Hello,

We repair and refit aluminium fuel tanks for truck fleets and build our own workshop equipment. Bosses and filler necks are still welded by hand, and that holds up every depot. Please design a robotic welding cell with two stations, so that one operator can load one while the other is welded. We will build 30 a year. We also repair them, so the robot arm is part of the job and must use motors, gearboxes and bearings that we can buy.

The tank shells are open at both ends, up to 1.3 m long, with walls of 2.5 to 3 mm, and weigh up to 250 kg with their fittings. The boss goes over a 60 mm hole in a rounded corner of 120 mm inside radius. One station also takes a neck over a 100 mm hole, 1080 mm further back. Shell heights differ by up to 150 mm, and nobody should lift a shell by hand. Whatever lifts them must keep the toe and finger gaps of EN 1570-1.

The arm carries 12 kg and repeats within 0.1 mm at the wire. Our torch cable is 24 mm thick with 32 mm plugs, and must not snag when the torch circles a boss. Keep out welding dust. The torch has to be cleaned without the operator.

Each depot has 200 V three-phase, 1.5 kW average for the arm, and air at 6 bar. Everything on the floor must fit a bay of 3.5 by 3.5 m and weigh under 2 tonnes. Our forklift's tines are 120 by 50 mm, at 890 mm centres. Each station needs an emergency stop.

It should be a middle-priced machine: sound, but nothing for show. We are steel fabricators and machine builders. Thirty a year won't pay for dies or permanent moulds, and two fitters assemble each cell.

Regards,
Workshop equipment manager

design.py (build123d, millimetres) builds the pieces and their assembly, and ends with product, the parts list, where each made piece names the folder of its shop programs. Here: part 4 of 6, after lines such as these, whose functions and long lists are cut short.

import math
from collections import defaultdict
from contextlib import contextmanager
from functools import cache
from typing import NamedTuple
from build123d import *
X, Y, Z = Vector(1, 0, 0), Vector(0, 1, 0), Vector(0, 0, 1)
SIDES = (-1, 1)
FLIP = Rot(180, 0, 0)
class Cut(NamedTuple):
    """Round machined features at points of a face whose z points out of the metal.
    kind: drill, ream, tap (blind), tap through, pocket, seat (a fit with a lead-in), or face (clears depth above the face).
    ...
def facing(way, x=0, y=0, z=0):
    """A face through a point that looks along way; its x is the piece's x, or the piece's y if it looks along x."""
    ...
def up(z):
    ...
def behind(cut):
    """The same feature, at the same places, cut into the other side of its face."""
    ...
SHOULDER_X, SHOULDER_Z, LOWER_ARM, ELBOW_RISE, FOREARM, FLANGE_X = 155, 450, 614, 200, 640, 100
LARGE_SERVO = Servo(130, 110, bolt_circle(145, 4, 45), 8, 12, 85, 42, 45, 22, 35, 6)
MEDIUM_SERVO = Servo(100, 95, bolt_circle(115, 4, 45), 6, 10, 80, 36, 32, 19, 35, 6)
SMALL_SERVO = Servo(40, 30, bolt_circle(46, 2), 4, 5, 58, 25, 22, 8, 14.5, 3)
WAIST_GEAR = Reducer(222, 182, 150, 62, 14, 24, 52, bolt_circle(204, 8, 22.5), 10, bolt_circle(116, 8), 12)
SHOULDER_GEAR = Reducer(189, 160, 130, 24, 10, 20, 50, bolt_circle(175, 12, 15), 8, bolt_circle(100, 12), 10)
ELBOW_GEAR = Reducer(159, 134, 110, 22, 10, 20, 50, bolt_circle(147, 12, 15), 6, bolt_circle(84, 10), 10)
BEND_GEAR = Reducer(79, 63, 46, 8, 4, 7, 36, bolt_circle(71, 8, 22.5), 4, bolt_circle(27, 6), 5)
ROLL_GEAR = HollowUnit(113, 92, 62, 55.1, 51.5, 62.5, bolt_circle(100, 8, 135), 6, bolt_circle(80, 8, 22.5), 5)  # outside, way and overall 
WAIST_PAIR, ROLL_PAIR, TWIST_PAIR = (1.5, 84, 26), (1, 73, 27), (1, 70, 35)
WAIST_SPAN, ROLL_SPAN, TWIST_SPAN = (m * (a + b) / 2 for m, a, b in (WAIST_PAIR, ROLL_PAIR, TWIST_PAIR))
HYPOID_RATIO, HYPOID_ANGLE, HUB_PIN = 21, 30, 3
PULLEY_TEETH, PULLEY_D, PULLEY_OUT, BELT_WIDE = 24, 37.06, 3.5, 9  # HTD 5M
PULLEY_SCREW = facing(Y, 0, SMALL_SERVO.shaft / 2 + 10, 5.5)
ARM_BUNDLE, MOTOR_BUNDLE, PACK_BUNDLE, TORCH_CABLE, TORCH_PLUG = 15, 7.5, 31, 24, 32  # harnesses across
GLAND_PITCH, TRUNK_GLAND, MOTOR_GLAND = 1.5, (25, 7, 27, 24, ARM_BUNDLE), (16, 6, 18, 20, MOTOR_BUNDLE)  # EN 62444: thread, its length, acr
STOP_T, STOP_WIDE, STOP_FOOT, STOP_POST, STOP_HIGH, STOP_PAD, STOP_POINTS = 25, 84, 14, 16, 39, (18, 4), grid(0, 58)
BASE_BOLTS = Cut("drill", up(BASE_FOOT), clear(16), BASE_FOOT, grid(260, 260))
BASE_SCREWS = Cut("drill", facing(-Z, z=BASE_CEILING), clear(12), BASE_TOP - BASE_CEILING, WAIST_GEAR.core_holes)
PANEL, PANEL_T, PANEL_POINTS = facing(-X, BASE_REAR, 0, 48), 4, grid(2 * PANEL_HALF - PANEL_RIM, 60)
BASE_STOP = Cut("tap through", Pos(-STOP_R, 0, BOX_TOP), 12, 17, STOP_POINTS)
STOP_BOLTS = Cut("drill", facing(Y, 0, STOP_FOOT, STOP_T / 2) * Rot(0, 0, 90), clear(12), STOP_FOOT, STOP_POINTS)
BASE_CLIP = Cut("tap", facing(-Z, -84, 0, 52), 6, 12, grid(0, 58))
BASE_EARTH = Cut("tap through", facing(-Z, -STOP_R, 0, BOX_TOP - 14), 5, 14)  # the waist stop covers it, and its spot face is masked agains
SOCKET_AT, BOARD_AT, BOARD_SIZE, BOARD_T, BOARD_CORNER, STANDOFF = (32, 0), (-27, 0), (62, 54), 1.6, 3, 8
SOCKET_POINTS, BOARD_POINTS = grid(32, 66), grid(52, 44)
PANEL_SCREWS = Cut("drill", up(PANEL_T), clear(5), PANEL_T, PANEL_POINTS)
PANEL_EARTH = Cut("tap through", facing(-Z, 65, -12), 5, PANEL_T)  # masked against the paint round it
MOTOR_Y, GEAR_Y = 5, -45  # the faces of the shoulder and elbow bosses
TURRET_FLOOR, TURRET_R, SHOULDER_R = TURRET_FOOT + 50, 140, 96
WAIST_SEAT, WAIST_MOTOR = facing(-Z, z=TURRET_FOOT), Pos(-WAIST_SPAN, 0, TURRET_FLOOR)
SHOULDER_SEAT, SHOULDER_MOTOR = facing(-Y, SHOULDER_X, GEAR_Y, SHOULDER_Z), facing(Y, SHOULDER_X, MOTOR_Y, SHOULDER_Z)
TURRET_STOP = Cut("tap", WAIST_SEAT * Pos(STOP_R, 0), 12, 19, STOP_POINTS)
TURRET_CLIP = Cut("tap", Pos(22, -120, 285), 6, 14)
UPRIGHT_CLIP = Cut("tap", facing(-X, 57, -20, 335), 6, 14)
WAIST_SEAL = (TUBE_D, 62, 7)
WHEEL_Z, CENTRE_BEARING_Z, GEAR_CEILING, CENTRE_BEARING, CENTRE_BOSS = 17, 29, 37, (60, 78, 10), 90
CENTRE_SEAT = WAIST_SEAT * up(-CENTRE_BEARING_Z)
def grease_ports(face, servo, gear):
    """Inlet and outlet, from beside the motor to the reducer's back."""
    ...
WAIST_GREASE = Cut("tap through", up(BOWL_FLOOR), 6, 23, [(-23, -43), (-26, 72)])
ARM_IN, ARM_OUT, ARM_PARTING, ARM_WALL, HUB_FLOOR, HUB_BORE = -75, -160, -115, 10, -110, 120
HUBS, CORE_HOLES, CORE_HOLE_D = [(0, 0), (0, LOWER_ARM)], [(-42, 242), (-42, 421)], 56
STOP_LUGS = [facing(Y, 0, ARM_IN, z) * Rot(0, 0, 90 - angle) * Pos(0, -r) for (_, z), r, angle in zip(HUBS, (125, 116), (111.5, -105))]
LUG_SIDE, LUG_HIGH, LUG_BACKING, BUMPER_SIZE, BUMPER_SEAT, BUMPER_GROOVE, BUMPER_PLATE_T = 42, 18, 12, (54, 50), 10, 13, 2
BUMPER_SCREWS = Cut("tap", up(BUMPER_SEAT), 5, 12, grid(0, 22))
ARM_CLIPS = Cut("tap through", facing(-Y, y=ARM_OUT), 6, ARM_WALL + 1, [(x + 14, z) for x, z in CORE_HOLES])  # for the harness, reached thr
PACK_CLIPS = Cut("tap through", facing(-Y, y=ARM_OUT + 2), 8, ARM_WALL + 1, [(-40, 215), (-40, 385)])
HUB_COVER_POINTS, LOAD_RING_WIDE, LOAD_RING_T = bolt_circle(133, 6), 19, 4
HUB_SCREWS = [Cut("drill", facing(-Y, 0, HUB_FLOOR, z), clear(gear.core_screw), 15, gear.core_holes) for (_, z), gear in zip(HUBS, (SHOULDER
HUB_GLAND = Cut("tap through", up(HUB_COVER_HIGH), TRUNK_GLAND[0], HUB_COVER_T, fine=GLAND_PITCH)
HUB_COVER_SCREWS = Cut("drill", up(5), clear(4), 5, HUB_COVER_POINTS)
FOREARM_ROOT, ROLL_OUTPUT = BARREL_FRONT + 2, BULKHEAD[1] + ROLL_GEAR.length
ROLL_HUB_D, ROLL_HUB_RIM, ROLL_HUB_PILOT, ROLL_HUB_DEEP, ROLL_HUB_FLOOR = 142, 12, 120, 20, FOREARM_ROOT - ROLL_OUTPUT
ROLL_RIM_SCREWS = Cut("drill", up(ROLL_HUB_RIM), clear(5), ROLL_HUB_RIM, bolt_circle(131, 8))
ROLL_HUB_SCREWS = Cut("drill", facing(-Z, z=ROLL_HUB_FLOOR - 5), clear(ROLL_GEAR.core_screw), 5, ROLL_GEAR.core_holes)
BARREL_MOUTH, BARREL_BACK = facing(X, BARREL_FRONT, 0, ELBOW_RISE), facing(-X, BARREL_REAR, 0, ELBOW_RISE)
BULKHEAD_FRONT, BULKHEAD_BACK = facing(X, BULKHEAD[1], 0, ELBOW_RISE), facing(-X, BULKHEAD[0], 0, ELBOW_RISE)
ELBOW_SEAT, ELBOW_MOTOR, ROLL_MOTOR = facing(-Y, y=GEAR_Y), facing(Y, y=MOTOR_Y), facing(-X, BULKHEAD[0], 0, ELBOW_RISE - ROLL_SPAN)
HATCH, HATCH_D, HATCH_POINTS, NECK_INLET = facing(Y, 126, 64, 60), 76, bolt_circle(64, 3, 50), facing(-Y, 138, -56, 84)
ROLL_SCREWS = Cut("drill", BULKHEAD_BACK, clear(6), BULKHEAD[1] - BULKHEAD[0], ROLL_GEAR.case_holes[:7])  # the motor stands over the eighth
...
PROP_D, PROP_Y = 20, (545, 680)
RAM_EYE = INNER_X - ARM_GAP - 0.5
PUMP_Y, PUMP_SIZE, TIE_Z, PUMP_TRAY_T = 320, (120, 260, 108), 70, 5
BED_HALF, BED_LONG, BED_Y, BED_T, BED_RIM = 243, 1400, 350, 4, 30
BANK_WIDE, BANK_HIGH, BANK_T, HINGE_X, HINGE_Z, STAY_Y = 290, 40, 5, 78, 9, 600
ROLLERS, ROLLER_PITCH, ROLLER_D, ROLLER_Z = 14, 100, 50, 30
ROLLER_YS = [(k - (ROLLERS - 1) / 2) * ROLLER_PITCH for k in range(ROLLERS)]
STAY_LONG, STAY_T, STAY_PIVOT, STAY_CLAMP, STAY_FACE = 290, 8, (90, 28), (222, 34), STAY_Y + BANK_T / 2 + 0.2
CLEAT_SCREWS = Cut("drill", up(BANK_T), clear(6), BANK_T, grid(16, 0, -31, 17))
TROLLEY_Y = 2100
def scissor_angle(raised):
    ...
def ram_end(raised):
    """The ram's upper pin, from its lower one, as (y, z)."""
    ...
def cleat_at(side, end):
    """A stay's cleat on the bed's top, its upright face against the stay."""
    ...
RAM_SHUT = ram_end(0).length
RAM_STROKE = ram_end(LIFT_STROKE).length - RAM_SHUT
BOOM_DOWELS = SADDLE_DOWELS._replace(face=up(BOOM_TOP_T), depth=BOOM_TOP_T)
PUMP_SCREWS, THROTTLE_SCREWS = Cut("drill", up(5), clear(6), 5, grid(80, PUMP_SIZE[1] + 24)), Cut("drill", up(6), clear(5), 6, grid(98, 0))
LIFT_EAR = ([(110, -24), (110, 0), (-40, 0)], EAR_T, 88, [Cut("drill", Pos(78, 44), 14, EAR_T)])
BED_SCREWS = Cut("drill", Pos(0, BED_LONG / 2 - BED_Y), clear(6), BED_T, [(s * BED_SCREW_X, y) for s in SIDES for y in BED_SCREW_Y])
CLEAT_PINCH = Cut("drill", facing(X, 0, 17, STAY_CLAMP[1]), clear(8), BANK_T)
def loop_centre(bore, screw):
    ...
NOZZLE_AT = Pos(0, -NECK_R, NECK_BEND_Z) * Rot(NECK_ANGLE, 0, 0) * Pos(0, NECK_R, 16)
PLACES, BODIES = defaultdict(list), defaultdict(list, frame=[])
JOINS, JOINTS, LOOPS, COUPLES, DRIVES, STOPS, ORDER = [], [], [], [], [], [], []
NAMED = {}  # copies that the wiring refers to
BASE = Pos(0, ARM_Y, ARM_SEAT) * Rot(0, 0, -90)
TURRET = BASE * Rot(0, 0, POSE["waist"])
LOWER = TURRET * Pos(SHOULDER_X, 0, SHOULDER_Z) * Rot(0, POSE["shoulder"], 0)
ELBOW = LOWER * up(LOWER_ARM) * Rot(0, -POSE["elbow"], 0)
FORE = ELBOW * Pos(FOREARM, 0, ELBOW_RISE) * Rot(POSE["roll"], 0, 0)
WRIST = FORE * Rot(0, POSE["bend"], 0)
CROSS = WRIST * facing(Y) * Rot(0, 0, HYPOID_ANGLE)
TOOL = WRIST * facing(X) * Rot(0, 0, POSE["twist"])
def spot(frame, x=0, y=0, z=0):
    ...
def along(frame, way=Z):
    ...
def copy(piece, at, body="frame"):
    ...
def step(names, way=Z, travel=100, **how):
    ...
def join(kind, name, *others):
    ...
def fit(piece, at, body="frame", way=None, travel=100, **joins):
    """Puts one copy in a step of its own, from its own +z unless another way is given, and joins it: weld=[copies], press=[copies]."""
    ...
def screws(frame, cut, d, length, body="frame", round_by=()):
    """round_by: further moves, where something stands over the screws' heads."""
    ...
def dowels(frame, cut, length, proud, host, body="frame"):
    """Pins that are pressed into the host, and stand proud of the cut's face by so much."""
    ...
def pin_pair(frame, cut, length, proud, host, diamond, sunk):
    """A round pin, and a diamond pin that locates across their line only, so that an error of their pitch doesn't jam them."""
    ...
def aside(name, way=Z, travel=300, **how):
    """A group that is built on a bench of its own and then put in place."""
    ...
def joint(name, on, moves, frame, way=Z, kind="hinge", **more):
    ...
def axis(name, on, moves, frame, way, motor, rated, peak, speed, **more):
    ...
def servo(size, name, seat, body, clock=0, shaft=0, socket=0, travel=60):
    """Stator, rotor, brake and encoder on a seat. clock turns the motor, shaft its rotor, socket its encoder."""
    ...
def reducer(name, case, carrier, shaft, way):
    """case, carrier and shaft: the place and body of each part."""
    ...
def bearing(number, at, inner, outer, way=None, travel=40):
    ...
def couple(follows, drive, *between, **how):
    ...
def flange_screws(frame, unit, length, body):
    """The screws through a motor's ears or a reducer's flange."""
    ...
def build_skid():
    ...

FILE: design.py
def build_station(side, name):
    at, outward = Pos(side * STATION_X, 0), Rot(0, 0, 90 - 90 * side)
    cap = at * Pos(0, sum(COLUMN_Y) / 2, COLUMN_TOP) * outward * Pos(0, -COLUMN_DEEP / 2)
    under = BOOM_TOP - BOOM_TOP_T
    ground = at * Pos(0, COLUMN_FOOT_Y, DECK)
    pin_pair(ground, COLUMN_DOWELS._replace(face=Pos()), 24, 13, "Deck plate-1", "12x22", DECK_T)
    with aside(f"{name} column", path=[[0, 0, 20], [side * 900, 0, 0]]):
        foot = fit("Column foot", ground)
        plates = [fit("Column plate", at * facing(-Y, 0, y, COLUMN_Z), way=Z, weld=[foot]) for y in (COLUMN_Y[0] + COLUMN_T, COLUMN_Y[1])]
        skins = [fit("Column side", at * facing(X, x, COLUMN_Y[0] + COLUMN_T, COLUMN_Z), way=X * s, weld=[foot, *plates]) for s, x in zip(SIDES, (-COLUMN_HALF, COLUMN_HALF - COLUMN_SKIN))]
        fit("Column cap", cap, travel=150, weld=plates + skins)
        for s in SIDES:
            fit("Column gusset", at * Pos(s * 115, COLUMN_Y[0], COLUMN_Z) * Rot(0, 0, -90) * facing(-Y, y=6), way=-Y, weld=[foot, plates[0]])
        cheeks = [fit("Cantilever side", at * facing(X, x, BOOM_Y + BOOM_T, under), way=-Y, weld=plates[:1]) for x in (-BOOM_HALF, BOOM_HALF - BOOM_T)]
        end = fit("Cantilever end", at * facing(-Y, 0, BOOM_Y + BOOM_T, under), weld=cheeks)
        boom = fit("Cantilever top", at * Pos(0, SADDLE_Y, under), travel=200, weld=[*cheeks, end, plates[0]])
    screws(ground, COLUMN_BOLTS, 10, 25)
    stud = ground * RETURN_STUD.face
    NAMED[f"{name} lug"] = fit("Cable lug", stud, travel=20)
    fit("Wide washer M10", stud * up(LUG_T), travel=20)
    fit("Spring washer M10", stud * up(LUG_T + 2.5), travel=20)
    screws(stud, Cut("drill", up(LUG_T + 5), 0, 0), 10, 22, round_by=[Z * 40])  # at 20 N m: 10 kN, or 22 MPa on the copper
    for k, (x, y, turn) in enumerate(RETURN_CLIPS):
        harness_clamp(f"{name} return clamp {k}", Pos(side * x, y, DECK) * outward * Rot(0, 0, side * turn), "frame")
    pin_pair(place_of(boom), BOOM_DOWELS, 24, LINER_T + 8, boom, "8x24", 10)
    NAMED[f"{name} column"] = plates[1]
    top = at * Pos(0, SADDLE_Y, SADDLE_Z)
    from_below = lambda points: behind(Cut("drill", up(under - SADDLE_Z), 0, 0, points))
    fit("Saddle liner", top * up(-LINER_T), travel=200)
    fit("Locator saddle", top * outward)
    for s in SIDES:
        fit("Saddle", top * Pos(0, s * SADDLE_PITCH) * outward, travel=120)
    screws(top, from_below(BOOM_POINTS), 10, 35)
    fit("Locator", top * outward * LOCATOR_SEAT)
    screws(top * outward * LOCATOR_SEAT, Cut("drill", up(45), 11, 45), 10, 60)
    NAMED[f"{name} stop"] = step([copy(piece, cap * STOP_SEAT) for piece in ("Stop box", "Stop box lid", "Emergency stop button")], along(cap * STOP_SEAT))
    screws(cap * STOP_SEAT, STOP_SCREWS, 4, 10)
    if side > 0:
        fit("Rest pin", top * Pos(*REST_AT))
        screws(top, from_below([REST_AT]), 10, 35, round_by=[Z * -250, X * 400])
        at = top * Pos(*PUSHER_AT)
        cylinder = step([copy("Locator cylinder", at), copy("Locator piston", at, "neck locator")])
        screws(top, from_below(PUSHER_POINTS), 8, 30, round_by=[Z * -250, X * 400])
        fit("Neck locator", at * up(PUSHER_HIGH + 8), "neck locator")
        screws(at * up(PUSHER_HIGH + 8), Cut("drill", up(45), 11, 45), 10, 60, "neck locator")
        joint("neck locator", "frame", "neck locator", at, kind="slide", range=[0, PUSHER_STROKE])
        DRIVES.append({"joint": "neck locator", "by": cylinder, "rated": 900, "peak": 1170, "speed": 100})
        STOPS.extend({"joint": "neck locator", "at": end, "between": cylinder} for end in (0, PUSHER_STROKE))


def build_post(side, y, name):
    at, front = Pos(side * POST_X, y), y == POST_Y[0]
    with aside(f"{name} post"):
        foot = fit("Post foot", at * up(DECK))
        post = fit("Front post" if front else "Rear post", at * up(DECK + FOOT_T), weld=[foot])
        fit("Post cap", at * up(POST_TOP - 5), weld=[post])
        for s in SIDES:
            fit("Post gusset", at * Rot(0, 0, 90 * s) * facing(-Y, POST / 2, 6, DECK + FOOT_T), way=Y * s, weld=[foot, post])
    screws(at * up(DECK), POST_BOLTS, 10, 22)
    pivot = at * Pos(side * CLAMP_OUT, 0, CLAMP_Z)
    clamp = pivot * Rot(0, 0, 90 - 90 * side)
    layer = lambda y0, t: clamp * facing(-Y, y=side * (y0 + t / 2) + t / 2)  # a plate from y0 to y0 + t behind the clamp's middle
    mirrored = lambda points: [(side * x, -z) for x, z in points]
    bracket = Cut("drill", facing(Y, y=POST / 2 + BRACKET_SCREWS.depth), 9, 0)
    holder = fit("Clamp bracket", layer(POST / 2, BRACKET_SCREWS.depth), way=Y, travel=30)
    screws(pivot, bracket._replace(points=mirrored(BRACKET_POST)), 8, 25)
    ports = [clamp * facing(-X, CYLINDER_X - 52, 0, z) * Rot(0, 0, turn) for z, turn in ((-152.5, 90), (-293.5, 90 + 135 * side))]
    unit = step([copy("Clamp head", clamp), copy("Clamp shaft", pivot * facing(-Y) * Rot(0, 0, (side - 1) * HUB.orientation.Z), name), copy("Clamp cylinder", clamp), copy("Clamp sensor", pivot * Pos(19.5 - 19.5 * side, 0)),
                 *[copy("Clamp elbow", port) for port in ports]], X * side, 120)
    NAMED.update({name: unit[-2:], f"{name} sensor": unit[3], f"{name} post": post})
    screws(pivot, bracket._replace(points=mirrored(BRACKET_HEAD)), 8, 25)
    pins = mirrored(POST_DOWELS + HEAD_DOWELS)
    dowels(pivot, bracket._replace(d=8, points=pins[::2]), 24, 0, holder)
    for relieved in pins[1::2]:
        fit("Diamond pin 8x24", pivot * bracket.face * Pos(*relieved) * FLIP, way=Y, travel=44, press=[holder])
    face = -POST / 2 - 1 - CLAMP_ARM_T
    hub = layer(face, CLAMP_ARM_T)
    with aside(f"{name} arm", -Y, 30):  # its screws are drawn tight once it sits on the square
        jaws = [fit("Clamp arm", hub, name), fit("Hub cap", hub * HUB, name, along(hub * HUB, X), 30)]
        screws(hub * HUB, HUB_BOLTS, 8, 35, name)
    for jaw in jaws:
        join("clamp", jaw, unit[1])
    fit("Slotted link", layer(face, CLAMP_ARM_T), name, -Y, 30)
    screws(layer(face, CLAMP_ARM_T), LINK_SCREWS, 6, 30, name)
    crank, finger_pin, screw_long = (FINGER_CRANK, "Long finger pin", 80) if front else (0, "Finger pin", 35)
    if front:
        fit("Finger spacer", layer(face + CLAMP_ARM_T, crank), name, Y, 30)
    finger = fit("Clamp finger", layer(face + CLAMP_ARM_T + crank, FINGER_T), name, Y, 30)
    bolt, guide = ((LEVER * Pos(s, 0)).position for s in (FINGER_BOLT, FINGER_KEY))
    fit(finger_pin, pivot * facing(-Y, side * guide.X, face + CLAMP_ARM_T + crank + FINGER_T, guide.Y), name, travel=40 + crank, press=[finger])
    fit("Washer M12", pivot * facing(-Y, side * bolt.X, face, bolt.Y), name, travel=10)
    screws(pivot, Cut("drill", facing(-Y, side * bolt.X, face - 2.5, bolt.Y), 0, 0), 12, screw_long, name)
    joint(name, "frame", name, clamp, Y, range=[0, CLAMP_SWING])
    DRIVES.append({"joint": name, "by": unit[:2], "rated": 150, "peak": 400, "speed": 80, "brake": True})
    for k, z in enumerate(VALVE_Z if front else ()):
        seat, valve = at * facing(-Y, 0, -POST / 2, z), f"{name.split()[0]} valve {k + 1}"
        kind, throw, swing = ("Valve", -30 * side, [0, 60 * side]) if k < 2 else ("Lift valve", 30 * side, [-30, 30])
        lever = seat * Rot(0, 0, throw - 90)
        ports = [seat * facing(Y, 0, 31, 14) * Rot(0, 0, 90 + 90 * side), *[seat * facing(X * s, 31 * s, 0, 14) * Rot(0, 0, 180 - 15 * s) for s in (side, -side)]]
        unit = step([copy(f"{kind} body", seat), copy(f"{kind} spool", lever, valve), copy(f"{kind} grip", lever * facing(X, z=59), valve), copy(f"{kind} silencer", seat * facing(-Y, 0, -31, 14)),
                     *[copy(f"{kind} elbow", port) for port in ports]], -Y)
        NAMED[valve] = unit[-3:]
        screws(seat, VALVE_SCREWS, 5, 35)
        joint(valve, "frame", valve, seat, range=sorted(swing), holds_by=unit[:2])


CLEANER = Pos(0, STAND_Y, STAND_TOP)


def build_cleaner():
    at = Pos(0, STAND_Y)
    with aside("plinth"):
        foot = fit("Plinth foot", at * up(DECK))
        tube = fit("Plinth tube", at * up(DECK + FOOT_T), weld=[foot])
        fit("Plinth top", at * up(PLINTH_TOP - FOOT_T), weld=[tube])
    screws(at * up(DECK), STAND_BOLTS, 10, 22)
    with aside("stand"):
        foot = fit("Stand foot", at * up(PLINTH_TOP))
        tube = fit("Stand tube", at * up(PLINTH_TOP + FOOT_T), weld=[foot])
        fit("Stand head", CLEANER * up(-FOOT_T), weld=[tube])
        for s in SIDES:
            fit("Stand gusset", at * Rot(0, 0, 90 - 90 * s) * facing(-Y, STAND / 2, 2.5, PLINTH_TOP + FOOT_T), way=X * s, weld=[foot, tube])
    screws(at * up(PLINTH_TOP), STAND_BOLTS, 10, 22)
    tab = at * up(PLINTH_TOP + FOOT_T) * BOX_SCREW.face
    with aside("catch box", -Y, 100):
        box = fit("Catch box", at * Pos(BOX_X, 0, BOX_Z))
        fit("Catch box floor", at * Pos(BOX_X, 0, BOX_Z - 2), way=-Z, weld=[box])
        fit("Catch box tab", tab, weld=[box])
    screws(tab, Cut("drill", up(BOX_TAB_T), 0, 0), 6, 12)
    parts = ("Cleaner case", "Sprayer bracket", "Reamer guard", "Reamer chute", "Nozzle vice", "Reamer slide")
    step([*[copy(piece, CLEANER) for piece in parts], copy("Spray cup", CLEANER * Pos(-158, 15, 281)), copy("Reamer motor", CLEANER * Pos(102, 0))], Z, 150)
    screws(CLEANER * up(-FOOT_T), CLEANER_BOLTS, 8, 25, round_by=[X * -90, Y * -400])


def harness_clamp(name, at, body, travel=30):
    NAMED[name] = fit("Harness clamp", at, body, travel=travel)
    screws(at, Cut("drill", up(3), 0, 0), 6, 12, body)


def gland(name, size, at, body):
    NAMED[f"{name} gland"] = fit(f"Cable gland M{size[0]}", at, body, travel=10), size


def waist_stop(seat, body):
    at = seat * facing(X, -STOP_T / 2)
    stop = fit("Waist stop", at, body, along(seat), 60)
    screws(at, STOP_BOLTS, 12, 30, body)
    for s in SIDES if body == "frame" else ():
        fit("Stop pad", at * facing(X * s, s * STOP_POST / 2, STOP_HIGH - STOP_PAD[0] / 2, STOP_T / 2), way=along(seat), travel=30, glue=[stop])


def build_waist():
    """Base, waist reducer and turret, put together on the bench."""
    fit("Turret", TURRET, "turret")
    seat = TURRET * WAIST_SEAT
    with aside("waist reducer", -Z, 60):
        gear = reducer("Waist", (seat, "turret"), (BASE * WAIST_SEAT, "frame"), (seat, "waist input"), Z)
        wheel = fit("Waist wheel", seat * FLIP * up(WHEEL_Z), "waist input", Z, 40, press=gear[2:])
        inner, outer = bearing(6812, TURRET * CENTRE_SEAT * FLIP, "waist input", "turret")
        join("press", gear[2], inner)
    join("glue", "Turret-1", outer)  # it slides in wet with a removable retaining compound, and so finds its own height
    flange_screws(seat, WAIST_GEAR, 40, "turret")
    waist_stop(TURRET * TURRET_STOP.face, "turret")
    with aside("base", -Z, 140):
        base = fit("Arm base", BASE)
        fit("Waist tube", BASE, press=[base])
        waist_stop(BASE * BASE_STOP.face, "frame")
        NAMED["base earth"] = fit("Earth screw", BASE * BASE_EARTH.face, travel=20)
        for s in SIDES:
            harness_clamp(f"base clamp {s}", BASE * BASE_CLIP.face * Rot(0, 0, -90 * s) * Pos(BASE_CLIP.points[1][1], 0), "frame")
    screws(BASE, BASE_SCREWS, 12, 40)
    fit("Waist seal", TURRET * up(TURRET_FLOOR - WAIST_SEAL[2]), "turret", travel=30, press=["Turret-1"])
    harness_clamp("upright clamp", TURRET * UPRIGHT_CLIP.face * Rot(0, 0, 180), "turret")
    harness_clamp("rib clamp", TURRET * TURRET_CLIP.face, "turret")
    screws(TURRET, WAIST_GREASE, 6, 12, "turret")
    with aside("waist motor", Z, 120):
        turn = 180 / WAIST_PAIR[2]
        motor = servo("Medium", "waist", TURRET * WAIST_MOTOR, "turret", clock=-90, shaft=turn)
        pinion = fit("Waist pinion", TURRET * WAIST_MOTOR * FLIP * Rot(0, 0, turn) * up(16), "waist rotor", travel=30, glue=motor[1:2])  # keyed, with retaining compound
    flange_screws(TURRET * WAIST_MOTOR, MEDIUM_SERVO, 20, "turret")
    axis("waist", "frame", "turret", seat, -Z, motor, 410, 1200, 260)
    joint("waist input", "turret", "waist input", seat)
    couple("waist input", "waist", gear[2], gear[1], ratio=32.54, unit=True)
    couple("waist rotor", "waist input", pinion, wheel, ratio=-WAIST_PAIR[1] / WAIST_PAIR[2])


def build_main_joint(name, size, motor_size, gear, seat, motor_seat, body, hub, clock):
    """The reducer and the motor on the two sides of a boss."""
    # their flanges, like those of the other joints, are sealed by a bead of liquid gasket beside the dry friction face; it is not drawn
    parts = reducer(name.capitalize(), (seat, body), (LOWER * facing(-Y, 0, GEAR_Y, hub), "lower arm"), (seat, f"{name} rotor"), along(seat))
    flange_screws(seat, gear, {8: 35, 6: 30}[gear.case_screw], body)
    screws(motor_seat, grease_ports(Pos(), motor_size, gear)[1], 6, 12, body)
    motor = servo(size, name, motor_seat, body, clock=clock, travel=110)
    flange_screws(motor_seat, motor_size, {8: 25, 6: 20}[motor_size.screw], body)
    return parts, motor


def bolt_hub(name, holes):
    """Class 12.9 at 45 kN a screw: friction holds 4050 N m at the shoulder and 2830 N m at the elbow."""
    fit(f"{name} load ring", LOWER * holes.face, "lower arm")
    screws(LOWER, holes._replace(face=holes.face * up(LOAD_RING_T)), 10, 35, "lower arm")

def build_lower_arm():
    gear, motor = build_main_joint("shoulder", "Large", LARGE_SERVO, SHOULDER_GEAR, TURRET * SHOULDER_SEAT, TURRET * SHOULDER_MOTOR, "turret", 0, 180)
    with aside("lower arm", along(LOWER, -Y), 60):
        fit("Lower arm", LOWER, "lower arm")
        for at in STOP_LUGS:
            step([copy("Arm bumper", LOWER * at, "lower arm"), copy("Bumper plate", LOWER * at * up(BUMPER_SEAT), "lower arm")], along(LOWER * at))
            screws(LOWER * at * up(BUMPER_PLATE_T), BUMPER_SCREWS, 5, 12, "lower arm")
        for name, point in zip(("low", "high"), ARM_CLIPS.points):
            harness_clamp(f"{name} clamp", LOWER * ARM_CLIPS.face * Pos(*point, -ARM_WALL) * FLIP, "lower arm", 90)
    bolt_hub("Shoulder", HUB_SCREWS[0])
    axis("shoulder", "turret", "lower arm", LOWER * Pos(0, GEAR_Y), Y, motor, 780, 1900, 230)
    couple("shoulder rotor", "shoulder", gear[2], gear[1], ratio=-121, unit=True)
    with aside("elbow", along(LOWER, Y), 60):
        build_elbow()
    bolt_hub("Elbow", HUB_SCREWS[1])
    for (_, z), name in zip(HUBS, ("lower hub", "upper hub")):
        at = LOWER * facing(-Y, 0, ARM_OUT, z)
        fit("Hub cover", at, "lower arm")
        screws(at, HUB_COVER_SCREWS, 4, 12, "lower arm")
        gland(name, TRUNK_GLAND, at * HUB_GLAND.face, "lower arm")
    for point in PACK_CLIPS.points:
        at = LOWER * PACK_CLIPS.face * Pos(*point) * Rot(0, 0, 180)
        fit("Hose pack clamp", at, "lower arm")
        screws(at, Cut("drill", up(3), 0, 0), 8, 12, "lower arm")


ROLL_INPUT = ELBOW * facing(-X, ROLL_OUTPUT, 0, ELBOW_RISE)


def build_elbow():
    housing = fit("Elbow housing", ELBOW, "elbow")
    gear, motor = build_main_joint("elbow", "Medium", MEDIUM_SERVO, ELBOW_GEAR, ELBOW * ELBOW_SEAT, ELBOW * ELBOW_MOTOR, "elbow", LOWER_ARM, 0)
    axis("elbow", "lower arm", "elbow", ELBOW * Pos(0, GEAR_Y), -Y, motor, 380, 1000, 260)
    couple("elbow rotor", "elbow", gear[2], gear[1], ratio=-105, unit=True)
    fit("Roll sleeve", ELBOW * BULKHEAD_BACK, "elbow", travel=190, press=[housing])
    screws(ELBOW, behind(GREASE_PORTS)._replace(face=BULKHEAD_BACK), 6, 12, "elbow")
    with aside("roll motor", along(ELBOW * ROLL_MOTOR), 130):  # its pinion passes the pilot hole, so it is changed from the back
        motor = servo("Small", "roll", ELBOW * ROLL_MOTOR, "elbow", shaft=-90, socket=135)
        fit("Roll pinion", ELBOW * ROLL_MOTOR * FLIP * Rot(0, 0, -90) * up(6), "roll rotor", travel=60, glue=motor[1:2])
    flange_screws(ELBOW * ROLL_MOTOR, SMALL_SERVO, 12, "elbow")
    fit("Roll seal", ELBOW * BARREL_MOUTH * up(-ROLL_SEAL[2]), "elbow", press=[housing])
    gland("neck", TRUNK_GLAND, ELBOW * NECK_INLET, "elbow")
    gland("outlet", MOTOR_GLAND, ELBOW * NECK_OUTLET, "elbow")
    fit("Port cap", ELBOW * USER_PORT.face, "elbow", travel=30, press=[housing])


def build_wrist():
    """The twist axis' last stage is a hypoid pair, so that the play of the spur pair before it is divided by its ratio."""
    body, rearward = fit("Wrist body", WRIST, "wrist"), -along(TOOL)
    fit("Rear seal", WRIST * facing(X, REAR_SEAL_X), "wrist", press=[body])
    fit("Mesh shim", WRIST * facing(X, BEARING_X - MESH_SHIM[2]), "wrist")
    lay = CROSS * Pos(TWIST_SPAN, 0) * Rot(0, 0, 180 / TWIST_PAIR[1])
    with aside("hypoid pinion", along(lay), 50):
        pinion = fit("Hypoid pinion", lay, "hypoid pinion")
        head = bearing(7001, lay * up(GEAR_FLOOR - HEAD_BEARING[2]), "hypoid pinion", "wrist", -along(lay))
        wheel = fit("Twist wheel", lay * up(GEAR_FLOOR + 1), "hypoid pinion")
        tail = bearing(7901, lay * up(CHEEK_LEFT), "hypoid pinion", "wrist")
        join("press", pinion, head[0], tail[0])
    fit("Preload shim", lay * up(CHEEK_LEFT + TAIL_BEARING[2]), "wrist")
    cheek = WRIST * CHEEK_FACE
    dowels(WRIST, CHEEK_DOWELS, 12, 6, body, "wrist")
    fit("Gear cover", cheek, "wrist")
    screws(cheek, GEAR_COVER_SCREWS, 4, 12, "wrist")
    with aside("tool flange", along(TOOL), 70):
        flange = fit("Tool flange", TOOL, "torch")
        rings = bearing("RA7008", TOOL * up(BEARING_X), "torch", "wrist", rearward, 60)
        join("press", rings[0], flange)
        dowels(TOOL, DRIVE_PIN, 12, 6.6, flange, "torch")
        ring_gear = fit("Hypoid ring", TOOL, "torch", rearward, press=[flange])
        dowels(TOOL, KEEPER_PIN, 12, 6.6, flange, "torch")
        pin = TOOL * FLANGE_DOWEL.face * Pos(*FLANGE_DOWEL.points[0], -FLANGE_DOWEL.depth) * Rot(0, 0, 90)
        fit("Diamond pin 4x12", pin, "torch", travel=32, press=[flange])  # with the flange's rear end on the anvil, so that its bearing takes none of the force
    cap = fit("Bearing cap", WRIST * NOSE_FACE, "wrist")
    screws(WRIST * NOSE_FACE, CAP_SCREWS, 4, 12, "wrist")
    fit("Flange seal", WRIST * NOSE_FACE * up(2), "wrist", press=[cap])
    for port in (WRIST * GREASE_IN.face, cheek * GREASE_OUT.face):
        fit("Set screw M6x6 with thread lock", port, "wrist", travel=20)  # grease plugs, which their coat also seals
    joint("hypoid pinion", "wrist", "hypoid pinion", lay * up(GEAR_FLOOR))
    couple("hypoid pinion", "twist", pinion, ring_gear, ratio=HYPOID_RATIO, unit=True)
    return wheel


def build_forearm():
    fork = fit("Forearm", FORE, "forearm")
    seat = FORE * ROLL_SEAT
    with aside("front guide bush", along(seat), 200):
        bush = fit("Front guide bush", FORE * facing(X, ROOM_FRONT), "forearm", press=[fork])
        fit("Guide seal", place_of(bush) * up(sum(GUIDE_GROOVE_Z) / 2), "forearm", along(seat), 20)
    for s, hole in TIE_BARS.items():
        NAMED[f"tie bar {s}"] = fit("Tie bar", FORE * hole.face * up(-TIE_BAR_LONG - 0.5), "forearm", travel=70, press=[fork])
    for cut in ROOT_SCREWS:
        screws(FORE, cut, 4, 6, "forearm")
    with aside("roll reducer", along(seat), 60):
        gear = reducer("Roll", (ROLL_INPUT, "elbow"), (seat * up(ROLL_HUB_FLOOR), "forearm"), (ROLL_INPUT * Rot(0, 0, 90), "roll input"), along(seat))
        hub = fit("Roll hub", seat, "forearm", -along(seat), 40)
        screws(seat, ROLL_HUB_SCREWS, ROLL_GEAR.core_screw, 12, "forearm")
        fit("Sleeve seal", seat * up(-ROLL_HUB_DEEP), "forearm", -along(seat), 30, press=[hub])
        wheel = fit("Roll wheel", ROLL_INPUT * up(ROLL_GEAR.length + 2) * Rot(0, 0, 90), "roll input", glue=gear[2:])
    screws(seat, ROLL_RIM_SCREWS, 5, 20, "forearm")
    axis("roll", "elbow", "forearm", seat, -Z, NAMED["roll"], 25, 75, 470)
    joint("roll input", "elbow", "roll input", ROLL_INPUT)
    couple("roll input", "roll", gear[2], gear[1], ratio=-30, unit=True)
    couple("roll rotor", "roll input", "Roll pinion-1", wheel, ratio=ROLL_PAIR[1] / ROLL_PAIR[2])
    with aside("wrist", along(TOOL), 120):
        driven = build_wrist()
    seat = FORE * BEND_SEAT
    gear = reducer("Bend", (seat, "forearm"), (WRIST * BEND_SEAT, "wrist"), (seat, "bend input"), -along(seat))
    screws(seat, Cut("drill", FLIP, 0, 0, BEND_GEAR.case_holes), 4, 16, "forearm")
    screws(WRIST, CHEEK_SCREWS, 5, 16, "wrist")
    fit("Cheek cap", WRIST * GEAR_ROOM * up(-CHEEK_CAP[1] - 1), "wrist", travel=60, press=["Wrist body-1"])
    left = WRIST * FORK_FACE[1]
    with aside("twist quill", along(left), 60):  # it is pushed in by hand while its shaft is turned into mesh
        quill = fit("Twist quill", CROSS, "wrist")
        inner = bearing(608, CROSS * up(QUILL_BEARING_Y[0]), "twist input", "wrist", -along(CROSS))  # pressed by its outer ring, with the bare quill on the anvil
        shaft = fit("Cross shaft", CROSS, "twist input", -along(CROSS))  # a tube through the quill backs the inner ring
        fit("Cross spacer", CROSS * up(QUILL_BEARING_Y[0] + QUILL_BEARING[2]), "twist input")
        outer = bearing(608, CROSS * up(QUILL_BEARING_Y[1]), "twist input", "wrist")  # pressed by both rings, with shaft and quill in one stepped nest
        for rings in (inner, outer):
            join("press", rings[0], shaft)
            join("press", rings[1], quill)
        pivot = bearing(6808, left * up(-PIVOT_BEARING[2]), "wrist", "forearm", -along(left))
        join("press", pivot[0], quill)
        join("press", pivot[1], fork)
    for cut in QUILL_SCREWS:
        fit("Set screw M5x12", WRIST * CHEEK_FACE * cut.face * up(12 - cut.depth), "wrist", travel=20)
    joint("bend input", "forearm", "bend input", seat)
    joint("twist input", "wrist", "twist input", left)
    couple("bend input", "bend", gear[2], gear[1], ratio=-80, unit=True)
    couple("twist input", "hypoid pinion", shaft, driven, ratio=-TWIST_PAIR[1] / TWIST_PAIR[2])
    return shaft


def keyed_pulley(piece, at, body):
    pulley = fit(piece, at, body)
    fit("Set screw M4x10", at * PULLEY_SCREW, body, travel=20)
    return pulley


def build_wrist_drives(cross_shaft):
    for s, name in zip(SIDES, ("bend", "twist")):
        seat, face = FORE * WRIST_MOTOR[s], FORE * FORK_FACE[s]
        with aside(f"{name} motor", along(seat), 160):
            fit("Motor plate", seat, "forearm")
            servo("Small", name, seat * FLIP, "forearm", socket=90 * s)
            flange_screws(seat * FLIP, SMALL_SERVO, 8, "forearm")
        screws(seat, Cut("drill", up(MOTOR_PLATE_T), 0, 0, MOTOR_PLATE_POINTS), 4, 10, "forearm")
        pulleys = [keyed_pulley("Motor pulley", seat * up(PULLEY_OUT), f"{name} rotor")]
        if s < 0:
            pulleys.append(keyed_pulley("Bend pulley", face * up(PULLEY_OUT), "bend input"))
        else:
            pulleys.append(fit("Pinned pulley", CROSS * up(FORK_SIDE + PULLEY_OUT), "twist input"))
            fit("Pulley pin", CROSS * facing(X, -15, 0, CROSS_PIN.face.position.Z), "twist input", travel=60, press=[pulleys[1], cross_shaft])
        toward = math.degrees(math.atan2(-s * WRIST_MOTOR_Z, WRIST_MOTOR[s].position.X))
        band = copy(f"{name.capitalize()} belt", face * up(4.5) * Rot(0, 0, toward), "forearm")
        step([band], in_place="wound")
        couple(f"{name} rotor", f"{name} input", *pulleys, belt=band)
    axis("bend", "forearm", "wrist", FORE, Y, NAMED["bend"], 27, 56, 470)
    axis("twist", "wrist", "torch", TOOL * up(BEARING_X + FLANGE_BEARING[2] / 2), Z, NAMED["twist"], 11, 30, 700, **{"with": "bend"})


def build_covers():
    panel = BASE * PANEL
    with aside("connector panel", along(panel), 60):
        fit("Connector panel", panel)
        fit("Base socket", panel * Pos(*SOCKET_AT, PANEL_T))
        screws(panel * Pos(*SOCKET_AT, PANEL_T), Cut("drill", up(5), 0, 0, SOCKET_POINTS), 4, 8)
        NAMED["panel earth"] = fit("Earth screw", panel * PANEL_EARTH.face, travel=20)
        board = panel * Pos(*BOARD_AT) * FLIP
        step([copy("Board spacer", board * Pos(*p)) for p in BOARD_POINTS], along(board), 30)
        fit("Backup board", board * up(STANDOFF))
        screws(board, Cut("drill", up(STANDOFF + BOARD_T), 0, 0, BOARD_POINTS), 3, 6)
    screws(panel, PANEL_SCREWS, 5, 12)
    for s, piece in zip(SIDES, ("Right forearm cover", "Left forearm cover")):
        fit(piece, FORE * FORK_FACE[s], "forearm")
        screws(FORE * FORK_FACE[s], COVER_SCREWS[s], 4, 20, "forearm")
    back = ELBOW * BARREL_BACK
    fit("Elbow end cover", back, "elbow", travel=30)
    screws(back, END_COVER_SCREWS, 4, 25, "elbow")
    with aside("guide tube", along(back), 400):
        bush = fit("Guide bush", back, "elbow")
        fit("Guide tube", back * up(END_COVER_HIGH) * FLIP, "elbow", travel=30, press=[bush])
    screws(back, BUSH_SCREWS, 4, 10, "elbow")
    fit("Elbow hatch", ELBOW * HATCH, "elbow")
    screws(ELBOW * HATCH, HATCH_SCREWS, 4, 12, "elbow")


def build_welding_gear():
    adapter = TOOL * up(FLANGE_X - 4)
    plate_on = fit("Torch adapter", adapter, "torch")
    screws(adapter, ADAPTER_SCREWS, 4, 12, "torch")
    dowels(adapter, MOUNT_DOWEL, 12, 6, plate_on, "torch")
    with aside("torch mount", along(TOOL), 40):  # the cable's collar is drawn tight while the swivel can be held; the cable then goes in through the wrist
        step([*[copy(piece, TOOL, "torch") for piece in ("Torch mount", "Shock sensor")], copy("Cable swivel", TOOL, "cable swivel")], along(TOOL), 20)
        fit("Torch cable plug", TOOL * SWIVEL_SOCKET, "cable swivel", travel=20)
    joint("cable swivel", "torch", "cable swivel", TOOL * up(132))
    screws(TOOL, MOUNT_HOLES._replace(face=up(DRIVE_Z)), 5, 80, "torch")
    step([*[copy(piece, TOOL, "torch") for piece in ("Torch drive", "Torch lid", "Torch neck")], copy("Gas nozzle", TOOL * NOZZLE_AT, "torch")], along(TOOL), 30)
    strut = ELBOW * Pos(0, TRAY_Y[0])
    with aside("feeder bracket", along(ELBOW, -X), 150):
        plates = [fit("Feeder tray", ELBOW * TRAY_AT, "elbow")]
        webs = [fit("Feeder web", strut * facing(-Y, y=y), "elbow", along(ELBOW, -Z), weld=plates) for y in (10, 78)]
        fit("Feeder strut", strut, "elbow", along(ELBOW, -Z), weld=webs)
    screws(ELBOW * TRAY_AT, TRAY_SCREWS, 8, 16, "elbow")
    screws(strut, STRUT_SCREWS, 8, 16, "elbow")
    step([*[copy(piece, ELBOW, "elbow") for piece in ("Feeder case", "Feeder front", "Feeder foot")], copy("Feeder inlet", ELBOW * facing(-X, FEEDER_X[0], 0, ELBOW_RISE), "elbow"),
          copy("Feeder latch", ELBOW * Pos(sum(FEEDER_X) / 2 - 30, FEEDER_Y[1] - 36, FEEDER_Z[1]), "elbow")], along(ELBOW), 200)
    screws(ELBOW * TRAY_AT, FEEDER_SCREWS, 6, 16, "elbow")
    step([copy("Torch cable plug", ELBOW * FEEDER_SOCKET, "elbow")], path=[list(along(ELBOW, X) * 450), list(along(FORE) * 200)])
    at = Pos(0, TROLLEY_Y)
    step([copy("Trolley frame", at), copy("Trolley wheel", at * facing(-Y, 875, 0, 125)), copy("Trolley wheel", at * facing(Y, 875, 360, 125)),
          copy("Spool case", at * facing(-Y, 409, 110, 996)), copy("Spool case", at * facing(-Y, 705, 110, 1136))], Y, 300)


def hinge_line(bed, side):
    return bed * Rot(0, 0, 90 - 90 * side) * Pos(HINGE_X, 0, HINGE_Z)


def hang_stay(bed, bank, side, end, name):
    """Gives the stay, its body, its place, and the place where it is pinched to the bed."""
    stay = f"{name} {'front' if end < 0 else 'rear'} stay"
    pivot, pinch = Vector(spot(bank, STAY_PIVOT[0], side * end * STAY_FACE, STAY_PIVOT[1])), Vector(spot(bed, side * STAY_CLAMP[0], end * STAY_FACE, STAY_CLAMP[1]))
    at, away = Plane(pivot, x_dir=pinch - pivot, z_dir=Y * end).location, along(bank) * 100
    bar = fit("Slotted stay", at, stay, -away.normalized())
    screws(at, Cut("drill", up(STAY_T + 0.1), 0, 0), 8, 25, name, round_by=[away])
    step([copy("Nut M8", at * up(-BANK_T - 0.2) * FLIP, name)], path=[list(Y * -15 * end), list(away)])
    joint(stay, name, stay, at)
    return bar, stay, at, at * Pos((pinch - pivot).length, 0)


def build_bank(bed, side, name, top, leaves):
    """A frame of rollers, pinned to the bed by two hinges and set by two slotted stays."""
    slope = BANK_SLOPES[name.split()[0]][side]
    bank = hinge_line(bed, side) * Rot(0, -slope, 0)
    with aside(name):
        rails = [fit("Bank rail", bank * facing(X), name)]
        bars = [fit("Stay bar" if abs(y) == STAY_Y else "Bank bar", bank * facing(-Y, y=y + BANK_T / 2), name, along(bank), weld=rails)
                for y in ((BANK_T - BED_LONG) / 2, -STAY_Y, 0, STAY_Y, (BED_LONG - BANK_T) / 2)]
        fit("Bank rail", bank * facing(X, BANK_WIDE - BANK_T), name, weld=bars)
        for end in SIDES:
            fit("Hinge knuckle", bank * Pos(0, end * STAY_Y), name, along(bank, -X), weld=rails)
        stays = {end: hang_stay(bed, bank, side, end, name) for end in SIDES}
        for k, y in enumerate(ROLLER_YS):
            at, roller = bank * facing(X, 0, y, ROLLER_Z), f"{name} roller {k + 1}"
            step([copy("Roller axle", at, name), copy("Roller shell", at, roller)], along(bank), 60)
            joint(roller, name, roller, at * up(BANK_WIDE / 2))
        for face in (facing(-X, z=ROLLER_Z), facing(X, BANK_WIDE, 0, ROLLER_Z)):
            screws(bank, Cut("drill", face, 0, 0, [(y, 0) for y in ROLLER_YS]), 8, 16, name)
    for end, leaf in zip(SIDES, leaves):
        fit("Hinge pin", bank * facing(Y * end, y=end * (STAY_Y - 35)), top, press=[leaf])
        bar, stay, at, pinch = stays[end]
        screw, = screws(pinch, Cut("drill", up(STAY_T), 0, 0), 8, 20, top, round_by=[X * 200 * side])
        LOOPS.append({"between": [stay, top], "type": "slot", "at": spot(pinch), "axis": [0, 1, 0], "along": list(along(at, X))})
    joint(name, top, name, bank, -Y, range=[limit - slope for limit in BANK_RANGE], holds_by=[screw, bar])


def build_lift(name):
    x, raised = LIFTS[name]
    at, angle = Pos(x, 0), scissor_angle(raised)
    inner, outer, top, barrel_body, rod_body = (f"{name} {part}" for part in ("inner arms", "outer arms", "table", "ram", "lift"))
    low, high = at * Pos(0, PIVOT_Y, PIVOT_Z), at * Pos(0, PIVOT_Y, PIVOT_Z + SCISSOR_SHUT + raised)
    rising, falling = low * Rot(angle, 0, 0), high * Rot(-angle, 0, 0)
    middle, lug = rising * Pos(0, SCISSOR / 2), falling * Pos(0, *RAM_LUG)
    rail = lambda frame, s, ends: frame * facing(Y, s * RAIL_X, ends[0] - PIVOT_Y) * Rot(0, 0, 90 * s)

    def pin(piece, frame, half, body):
        fit(piece, frame * facing(X, -half), body, travel=2 * half + 20)
        for s in SIDES:
            fit("Wide washer M12", frame * facing(X * s, s * half), body, travel=50 if body == top else 10)
            screws(frame, Cut("drill", facing(X * s, s * (half + 3)), 0, 0), 12, 20, body)

    rails = [fit("Base rail", rail(low, -1, BASE_RAIL_Y))]
    bar = fit("Lift end bar", low * facing(-Y, y=BASE_RAIL_Y[0] - PIVOT_Y), weld=rails)
    rails.append(fit("Base rail", rail(low, 1, BASE_RAIL_Y), weld=[bar]))
    feet = {}
    for fx, fy in LIFT_FEET:
        ear = fit("Lift ear", at * Pos(fx, fy, LIFT_FOOT) * Rot(0, 0, 0 if fx > 0 else 180) * Pos(0, -LIFT_EAR[2] / 2), way=-Z, weld=[rails[fx > 0]])
        feet.setdefault(fy, []).append(fit("Lift foot", at * Pos(fx, fy), way=-Z, weld=[ear]))
    ties = [fit("Lift tie", at * facing(X, -110, fy, TIE_Z), way=-Z, weld=pair) for fy, pair in feet.items()]
    for (fx, fy), foot in zip(LIFT_FEET[::2], feet[min(feet)]):  # the front feet, which a long tank pushed fully in would lift
        fit("Floor tie", at * Pos(fx, fy - 40), way=-Y, weld=[foot])
    fit("Pump tray", at * up(TIE_Z - 20 - PUMP_TRAY_T), way=-Z, weld=ties)
    pump, throttle = at * Pos(0, PUMP_Y, TIE_Z - 20), at * facing(-Y, 0, min(feet) - 20, TIE_Z)
    NAMED[f"{name} pump"] = fit("Lift pump", pump, travel=150)
    screws(pump, PUMP_SCREWS, 6, 10)
    NAMED[f"{name} throttle"] = fit("Lowering valve", throttle)
    screws(throttle, THROTTLE_SCREWS, 5, 12)

    for s in SIDES:
        step([copy("Long spacer", low * facing(X * s, s * (INNER_X + SCISSOR_T + 2)))], path=[[-50 * s, 0, 0], [0, 0, 100]])
    with aside(f"{name} scissors", Y, 800):
        for piece, frame, arm_x, body, roller, bushed in (("Inner scissor arm", rising, INNER_X, inner, "Upper track roller", (0, SCISSOR / 2)), ("Outer scissor arm", falling, OUTER_X, outer, "Lower track roller", (0,))):
            axle = fit("Track axle", frame * facing(X, RAIL[2] + 1 - RAIL_X, SCISSOR), body)
            for s in SIDES:
                arm = fit(piece, frame * facing(X, s * (arm_x + SCISSOR_T / 2) - SCISSOR_T / 2), body, X * s, weld=[axle])
                for y in bushed:
                    fit("Scissor bush", frame * facing(X * s, s * arm_x, y), body, travel=30, press=[arm])
                fit(roller, frame * facing(X * s, s * (arm_x + SCISSOR_T + 0.5), SCISSOR), body)
        step([copy("Arm spacer", middle * facing(X * s, s * (INNER_X + SCISSOR_T + 2.1)), outer) for s in SIDES])
        pin("Scissor pin", middle, OUTER_X + SCISSOR_T, outer)
    reach = ram_end(raised)
    ram, out = low * Rot(math.degrees(math.atan2(reach.Y, reach.X)) - 90, 0, 0), reach.length - RAM_SHUT
    cylinder = step([copy("Ram barrel", ram, barrel_body), copy("Ram rod", ram * up(out), rod_body)], Z, 200)
    NAMED[f"{name} ram"] = cylinder[0]
    step([copy("Arm spacer", low * facing(X * s, s * (RAM_EYE + 0.25))) for s in SIDES])
    pin("Frame pin", low, RAIL_X, "frame")
    pin("Prop bar", at * Pos(0, PROP_Y[1], PIVOT_Z), RAIL_X, "frame")
    pin("Scissor pin", lug, OUTER_X + SCISSOR_T, outer)

    bed = high * Pos(0, BED_Y - PIVOT_Y, RAIL[0] / 2 + BED_T)
    banks = {s: f"{name} {'outer' if s * x > 0 else 'inner'} bank" for s in SIDES}
    with aside(top, path=[[0, -300, 0], [0, 0, 200]]):
        bar = fit("Table end bar", high * facing(-Y, y=TOP_RAIL_Y[0] - PIVOT_Y), top)
        for s in SIDES:
            beam = fit("Top rail", rail(high, s, TOP_RAIL_Y), top, -Z, weld=[bar])
            lugs = [fit("Skirt lug", high * Pos(0, y - PIVOT_Y) * Rot(0, 0, 90 - 90 * s) * facing(-Y, y=FACE_T / 2), top, X * s, weld=[beam]) for y in SKIRT_LUGS]
            fit("Lift skirt", high * facing(X, s * (SKIRT_X + FACE_T / 2) - FACE_T / 2, -PIVOT_Y), top, X * s, weld=[bar, *lugs])
            step([copy("Short spacer", high * facing(X * s, s * (OUTER_X + SCISSOR_T + 2)), top)], path=[[-50 * s, 0, 0], [0, 0, -150]])
    pin("Frame pin", high, RAIL_X, top)
    with aside(f"{name} bed", Z, 100):
        sheet = fit("Bed plate", bed * Pos(0, -BED_LONG / 2), top)
        for s in SIDES:
            fit("Bed end", bed * facing(-Y, y=s * (BED_LONG - BED_T) / 2 + BED_T / 2), top, Y * s, weld=[sheet])
        for k, seat in enumerate((bed * cleat_at(s, end) for s in SIDES for end in SIDES), 1):
            join("weld", sheet, *step([copy("Weld nut M6", seat * Pos(*p, -BED_T) * FLIP, top) for p in CLEAT_SCREWS.points], -Z, 40))
            with aside(f"{name} cleat {k}", Z, 100):
                cleat = fit("Stay cleat", seat, top)
                fit("Weld nut M8", seat * CLEAT_PINCH.face * up(-BANK_T) * FLIP, top, travel=30, weld=[cleat])
            screws(seat, CLEAT_SCREWS, 6, 16, top)
        leaves = {s: [fit("Hinge leaf", hinge_line(bed, s) * Pos(0, end * STAY_Y), top, weld=[sheet]) for end in SIDES] for s in SIDES}
    screws(bed * Pos(0, -BED_LONG / 2), BED_SCREWS, 6, 10, top)
    for s in SIDES:
        build_bank(bed, s, banks[s], top, leaves[s])

    swing = [scissor_angle(end) - angle for end in (0, LIFT_STROKE)]
    joint(inner, "frame", inner, low, X, range=swing)
    joint(outer, inner, outer, middle, -X, range=[2 * a for a in swing])
    joint(top, outer, top, high, X, range=swing)
    joint(barrel_body, "frame", barrel_body, low, X)
    joint(rod_body, barrel_body, rod_body, ram * up(100), kind="slide", range=[-out, RAM_STROKE - out])
    STOPS.extend({"joint": rod_body, "at": end - out, "between": cylinder} for end in (0, RAM_STROKE))
    DRIVES.append({"joint": rod_body, "by": cylinder, "rated": 20000, "peak": 25000, "speed": 14, "brake": True})
    LOOPS.extend([{"between": [rod_body, outer], "at": spot(lug), "axis": [1, 0, 0]},
                  {"between": ["frame", outer], "type": "slot", "at": spot(falling, 0, SCISSOR), "axis": [1, 0, 0], "along": [0, 1, 0]},
                  {"between": [top, inner], "type": "slot", "at": spot(rising, 0, SCISSOR), "axis": [1, 0, 0], "along": [0, 1, 0]}])


def build_cell():
    build_skid()
    for side, name in zip(SIDES, LIFTS):
        build_post(side, POST_Y[1], f"{name} rear clamp")
        build_post(side, POST_Y[0], f"{name} front clamp")
    with aside("arm"):
        build_waist()
        build_lower_arm()
        with aside("forearm", along(ELBOW, X), 100):
            cross_shaft = build_forearm()
        screws(ELBOW, ROLL_SCREWS, ROLL_GEAR.case_screw, 25, "elbow")  # at 8 kN a screw, friction holds 420 N m
        build_wrist_drives(cross_shaft)
        build_covers()
    for s in SIDES:
        screws(BASE, BASE_BOLTS._replace(points=[p for p in BASE_BOLTS.points if p[1] * s > 0]), 16, 40, round_by=[X * 300 * s])
    build_welding_gear()
    for side, name in zip(SIDES, LIFTS):
        build_station(side, name)
        with aside(f"{name} lift", -Y, 1200):
            build_lift(name)
    build_cleaner()

# ---------------------------------------------------------------- wiring
# Supplies, all from the controller and the welding source, which stand in cabinets of their own and hold the fuses and breakers:
#   200 V three-phase from six servo amplifiers: waist 9 A, shoulder 11 A, elbow 7 A, roll, bend and twist 1.5 A each;
#     waist and shoulder by the Turret harness, the others by the Arm harness.
#   24 V from the six brake outputs, 0.5 A each, by the same harnesses; without it the brakes hold.
#   5 V, 0.6 A and the encoders' data by the Encoder lead to the Backup board, and from there by a screened cable to each encoder;
#     the board's 3.6 V cell keeps their turn counts by a pair of its own.
#   24 V, 0.1 A safety loop through both contacts of each stop button (Stop cables) and of the torch's shock sensor (Hose pack, torch cable). Its relay drops the amplifiers' contactor,
#     the enable of the welding source and its wire drives, and both coils of the dump valve (Air unit cable): the air is let out, shut toggles stay locked, and the lifts stand on their oil.
#   24 V inputs of the clamps' switches (Switch cables), and 24 V, 1 A to the torch cleaner's valves (Cleaner cable).
#   Welding current 200 A, shielding gas, cooling water, and 42 V, 2.5 A for the feed motor by the Hose pack; the current returns from each fixture by its Weld return.
#   24 V, 2 A from the source's push-pull driver to the torch's pull motor, and its tacho back, by the Hose pack's 8-core cable, through the feeder, and by the torch cable and its swivel.
#   Protective earth to the skid by the Earth bond, and from the base socket to its panel, to the base (Panel earth, Base earth) and to each motor.
#   Air at 6 bar by the Air inlet to the Air unit, and from behind its dump valve by the two Air supplies to the hand valves, by the Cleaner cable to the cleaner,
#     and through its 5/2 valve (24 V, 0.1 A, Air unit cable) and the Locator tubes to the neck locator.
HARNESSES = []
MOTOR_WIRE = {"waist": ("AWG14", 9), "shoulder": ("AWG14", 11), "elbow": ("AWG18 PTFE", 7)}  # size, and amps at rated torque; the wrist's take 0.25 mm2
ENCODER_HEADERS = {"J2": ("waist", "shoulder"), "J3": ("elbow", "roll", "bend", "twist")}


def place_of(name):
    piece, number = name.rsplit("-", 1)
    return PLACES[piece][int(number) - 1]


def points(frame, *spots):
    return [spot(frame, *p) for p in spots]


def core_row(colours, pin, far_pin, amps):
    """Cores on neighbouring pins."""
    return [[net, str(pin + k), str(far_pin + k), colour, amps] for k, (net, colour) in enumerate(colours.items())]


TORCH_CORES = (core_row({"PULL_MOTOR_A": "red", "PULL_MOTOR_B": "blue"}, 1, 1, 2) +
               core_row({"PULL_TACHO_A": "grey", "PULL_TACHO_B": "pink", "SHOCK_A_OUT": "white", "SHOCK_A_BACK": "brown", "SHOCK_B_OUT": "green", "SHOCK_B_BACK": "yellow"}, 3, 3, 0.1))


class Harness:
    def __init__(self, name, **more):
        self.ends, self.holds, self.runs, self.wires, self.cables = {}, {}, [], [], []
        HARNESSES.append({"name": name, **more, **vars(self)})

    def end(self, name, on, by, frame, **more):
        """The cable leaves along the frame's z."""
        self.ends[name] = {**({"on": on} if on else {}), "by": by, "at": spot(frame), "out": list(along(frame)), "row": list(along(frame, X)), **more}

    def elbow(self, name, fitting, **more):
        self.end(name, fitting, "fitting", place_of(fitting) * facing(X, 24.5, 0, 17), **more)

    def hold(self, name, at, way, **how):
        self.holds[name] = {**how, "at": list(at), "along": list(Vector(way).normalized())}

    def clamp(self, name, clamp, bore=ARM_BUNDLE, screw=6):
        self.hold(name, spot(place_of(clamp), *loop_centre(bore, screw)), along(place_of(clamp), Y), by=clamp)

    def gland(self, name):
        piece, (*_, high, _) = NAMED[f"{name} gland"]
        self.hold(name, spot(place_of(piece), z=high - 7), along(place_of(piece)), by=piece)

    def run(self, first, way, last, length=None, spare=1.03, **how):
        """Without a length it is cut to its way, with a little to spare."""
        if not length:
            known = {**self.ends, **self.holds}
            stops = [Vector(*p) for p in (known[first]["at"], *way, known[last]["at"])]
            length = 5 * math.ceil(spare * sum((b - a).length for a, b in zip(stops, stops[1:])) / 5)
        self.runs.append({"via": [first, length, *map(list, way), last], **how})

    def cable(self, kind, d, first, last, **more):
        self.cables.append({"kind": kind, "d": d, "from": first, "to": last, **more})

    def pair(self, first, last, cores):
        self.cable("2x0.14 twisted robot cable", 2, first, last, cores=cores)

    def loose(self, size, first, last, cores):
        self.wires += [[net, f"{first}.{pin}", f"{last}.{far}", f"{size} flex {colour}", amps] for net, pin, far, colour, amps in cores]

    def hose(self, d, first, last, colour="grey"):  # the grey ones have a ribbed metal sheath against spatter
        self.cable(f"{colour} PU hose", d, first, last)

    def motor(self, name, k):
        """The sockets of the k-th motor of this harness, and its wires from the base."""
        angled = {"exit": list(along(ELBOW)), "row": list(along(ELBOW, Y))} if name == "elbow" else {}
        brake, encoder = NAMED[name][2:]
        size, sense = {"Large": LARGE_SERVO, "Medium": MEDIUM_SERVO, "Small": SMALL_SERVO}[brake.split()[0]], f"{name} encoder"
        socket = place_of(encoder) * facing(X, 0.45 * size.flange, 0, 9 - size.stator - size.brake - size.encoder)
        if name in MOTOR_WIRE:
            self.end(name, brake, "M17 6", place_of(brake) * facing(X, size.flange / 2 + 6, 0, -size.stator - 18), keyed="by colour", fitted_in_place=True, **angled)
            self.end(sense, encoder, "M8 8", socket, keyed="by colour", fitted_in_place=True, **angled)
        else:
            if name != "roll":  # the wrist's motors have their sockets turned to the rear, clear of the guide tube
                socket = socket * facing(-Y, 0, -10, -7)
            for end, plug, s in zip((name, sense), ("Micro-Fit 2x3", "Micro-Fit 2x4"), SIDES):
                self.end(end, encoder, plug, socket * Pos(6 * s, 0) * Rot(0, 0, 90 * s), keyed="by the length of its branch", fitted_in_place=True)
        gauge, amps = MOTOR_WIRE.get(name, ("AWG24", 1.5))
        net = name.upper()
        power = core_row({f"{net}_U": "red", f"{net}_V": "white", f"{net}_W": "black"}, 4 * k + 1, 1, amps) + core_row({"PE": "green-yellow"}, 4 * k + 4, 4, 0)
        if name in MOTOR_WIRE:  # loose cores, since a cable of their size wouldn't bear the waist's twist
            self.loose(gauge, "power", name, power)
        else:
            self.cable("4x0.25 twisted robot cable", 3.3, "power", name, cores=power)
        self.pair("brakes", name, core_row({f"{net}_BRAKE": "orange", f"{net}_BRAKE_RETURN": "brown"}, 2 * k + 1, 5, 0.5))
        pairs = [{"+5V": "red", "GND": "black"}, {"VBAT": "pink", "GND": "grey"}, {f"{net}_DATA_A": "blue", f"{net}_DATA_B": "violet"}, {"SCREEN": "drain"}]
        self.cable("3x2x0.14 screened robot cable", 4, "encoders", sense, cores=[core for n, pair in enumerate(pairs) for core in core_row(pair, 8 * k + 2 * n + 1, 2 * n + 1, 0.1)])

    def from_base(self, side, header, plug):
        """From the back of the base socket and the board to a clamp under the waist."""
        back, motors = place_of("Base socket-1") * up(-20) * FLIP, ENCODER_HEADERS[header]
        self.end("power", "Base socket-1", f"{plug} 2x{2 * len(motors)}", back * Pos(0, 19 * side))
        self.end("brakes", "Base socket-1", f"Micro-Fit 2x{len(motors)}", back * Pos(10 * side, 5))
        self.ends["encoders"] = {"board": "Backup board-1", "ref": header}
        self.clamp("base", NAMED[f"base clamp {side}"])
        for name in ("power", "brakes", "encoders"):
            self.run(name, [], "base", 142 if name == "encoders" else 138, cover="braid")
        for k, name in enumerate(motors):
            self.motor(name, k)
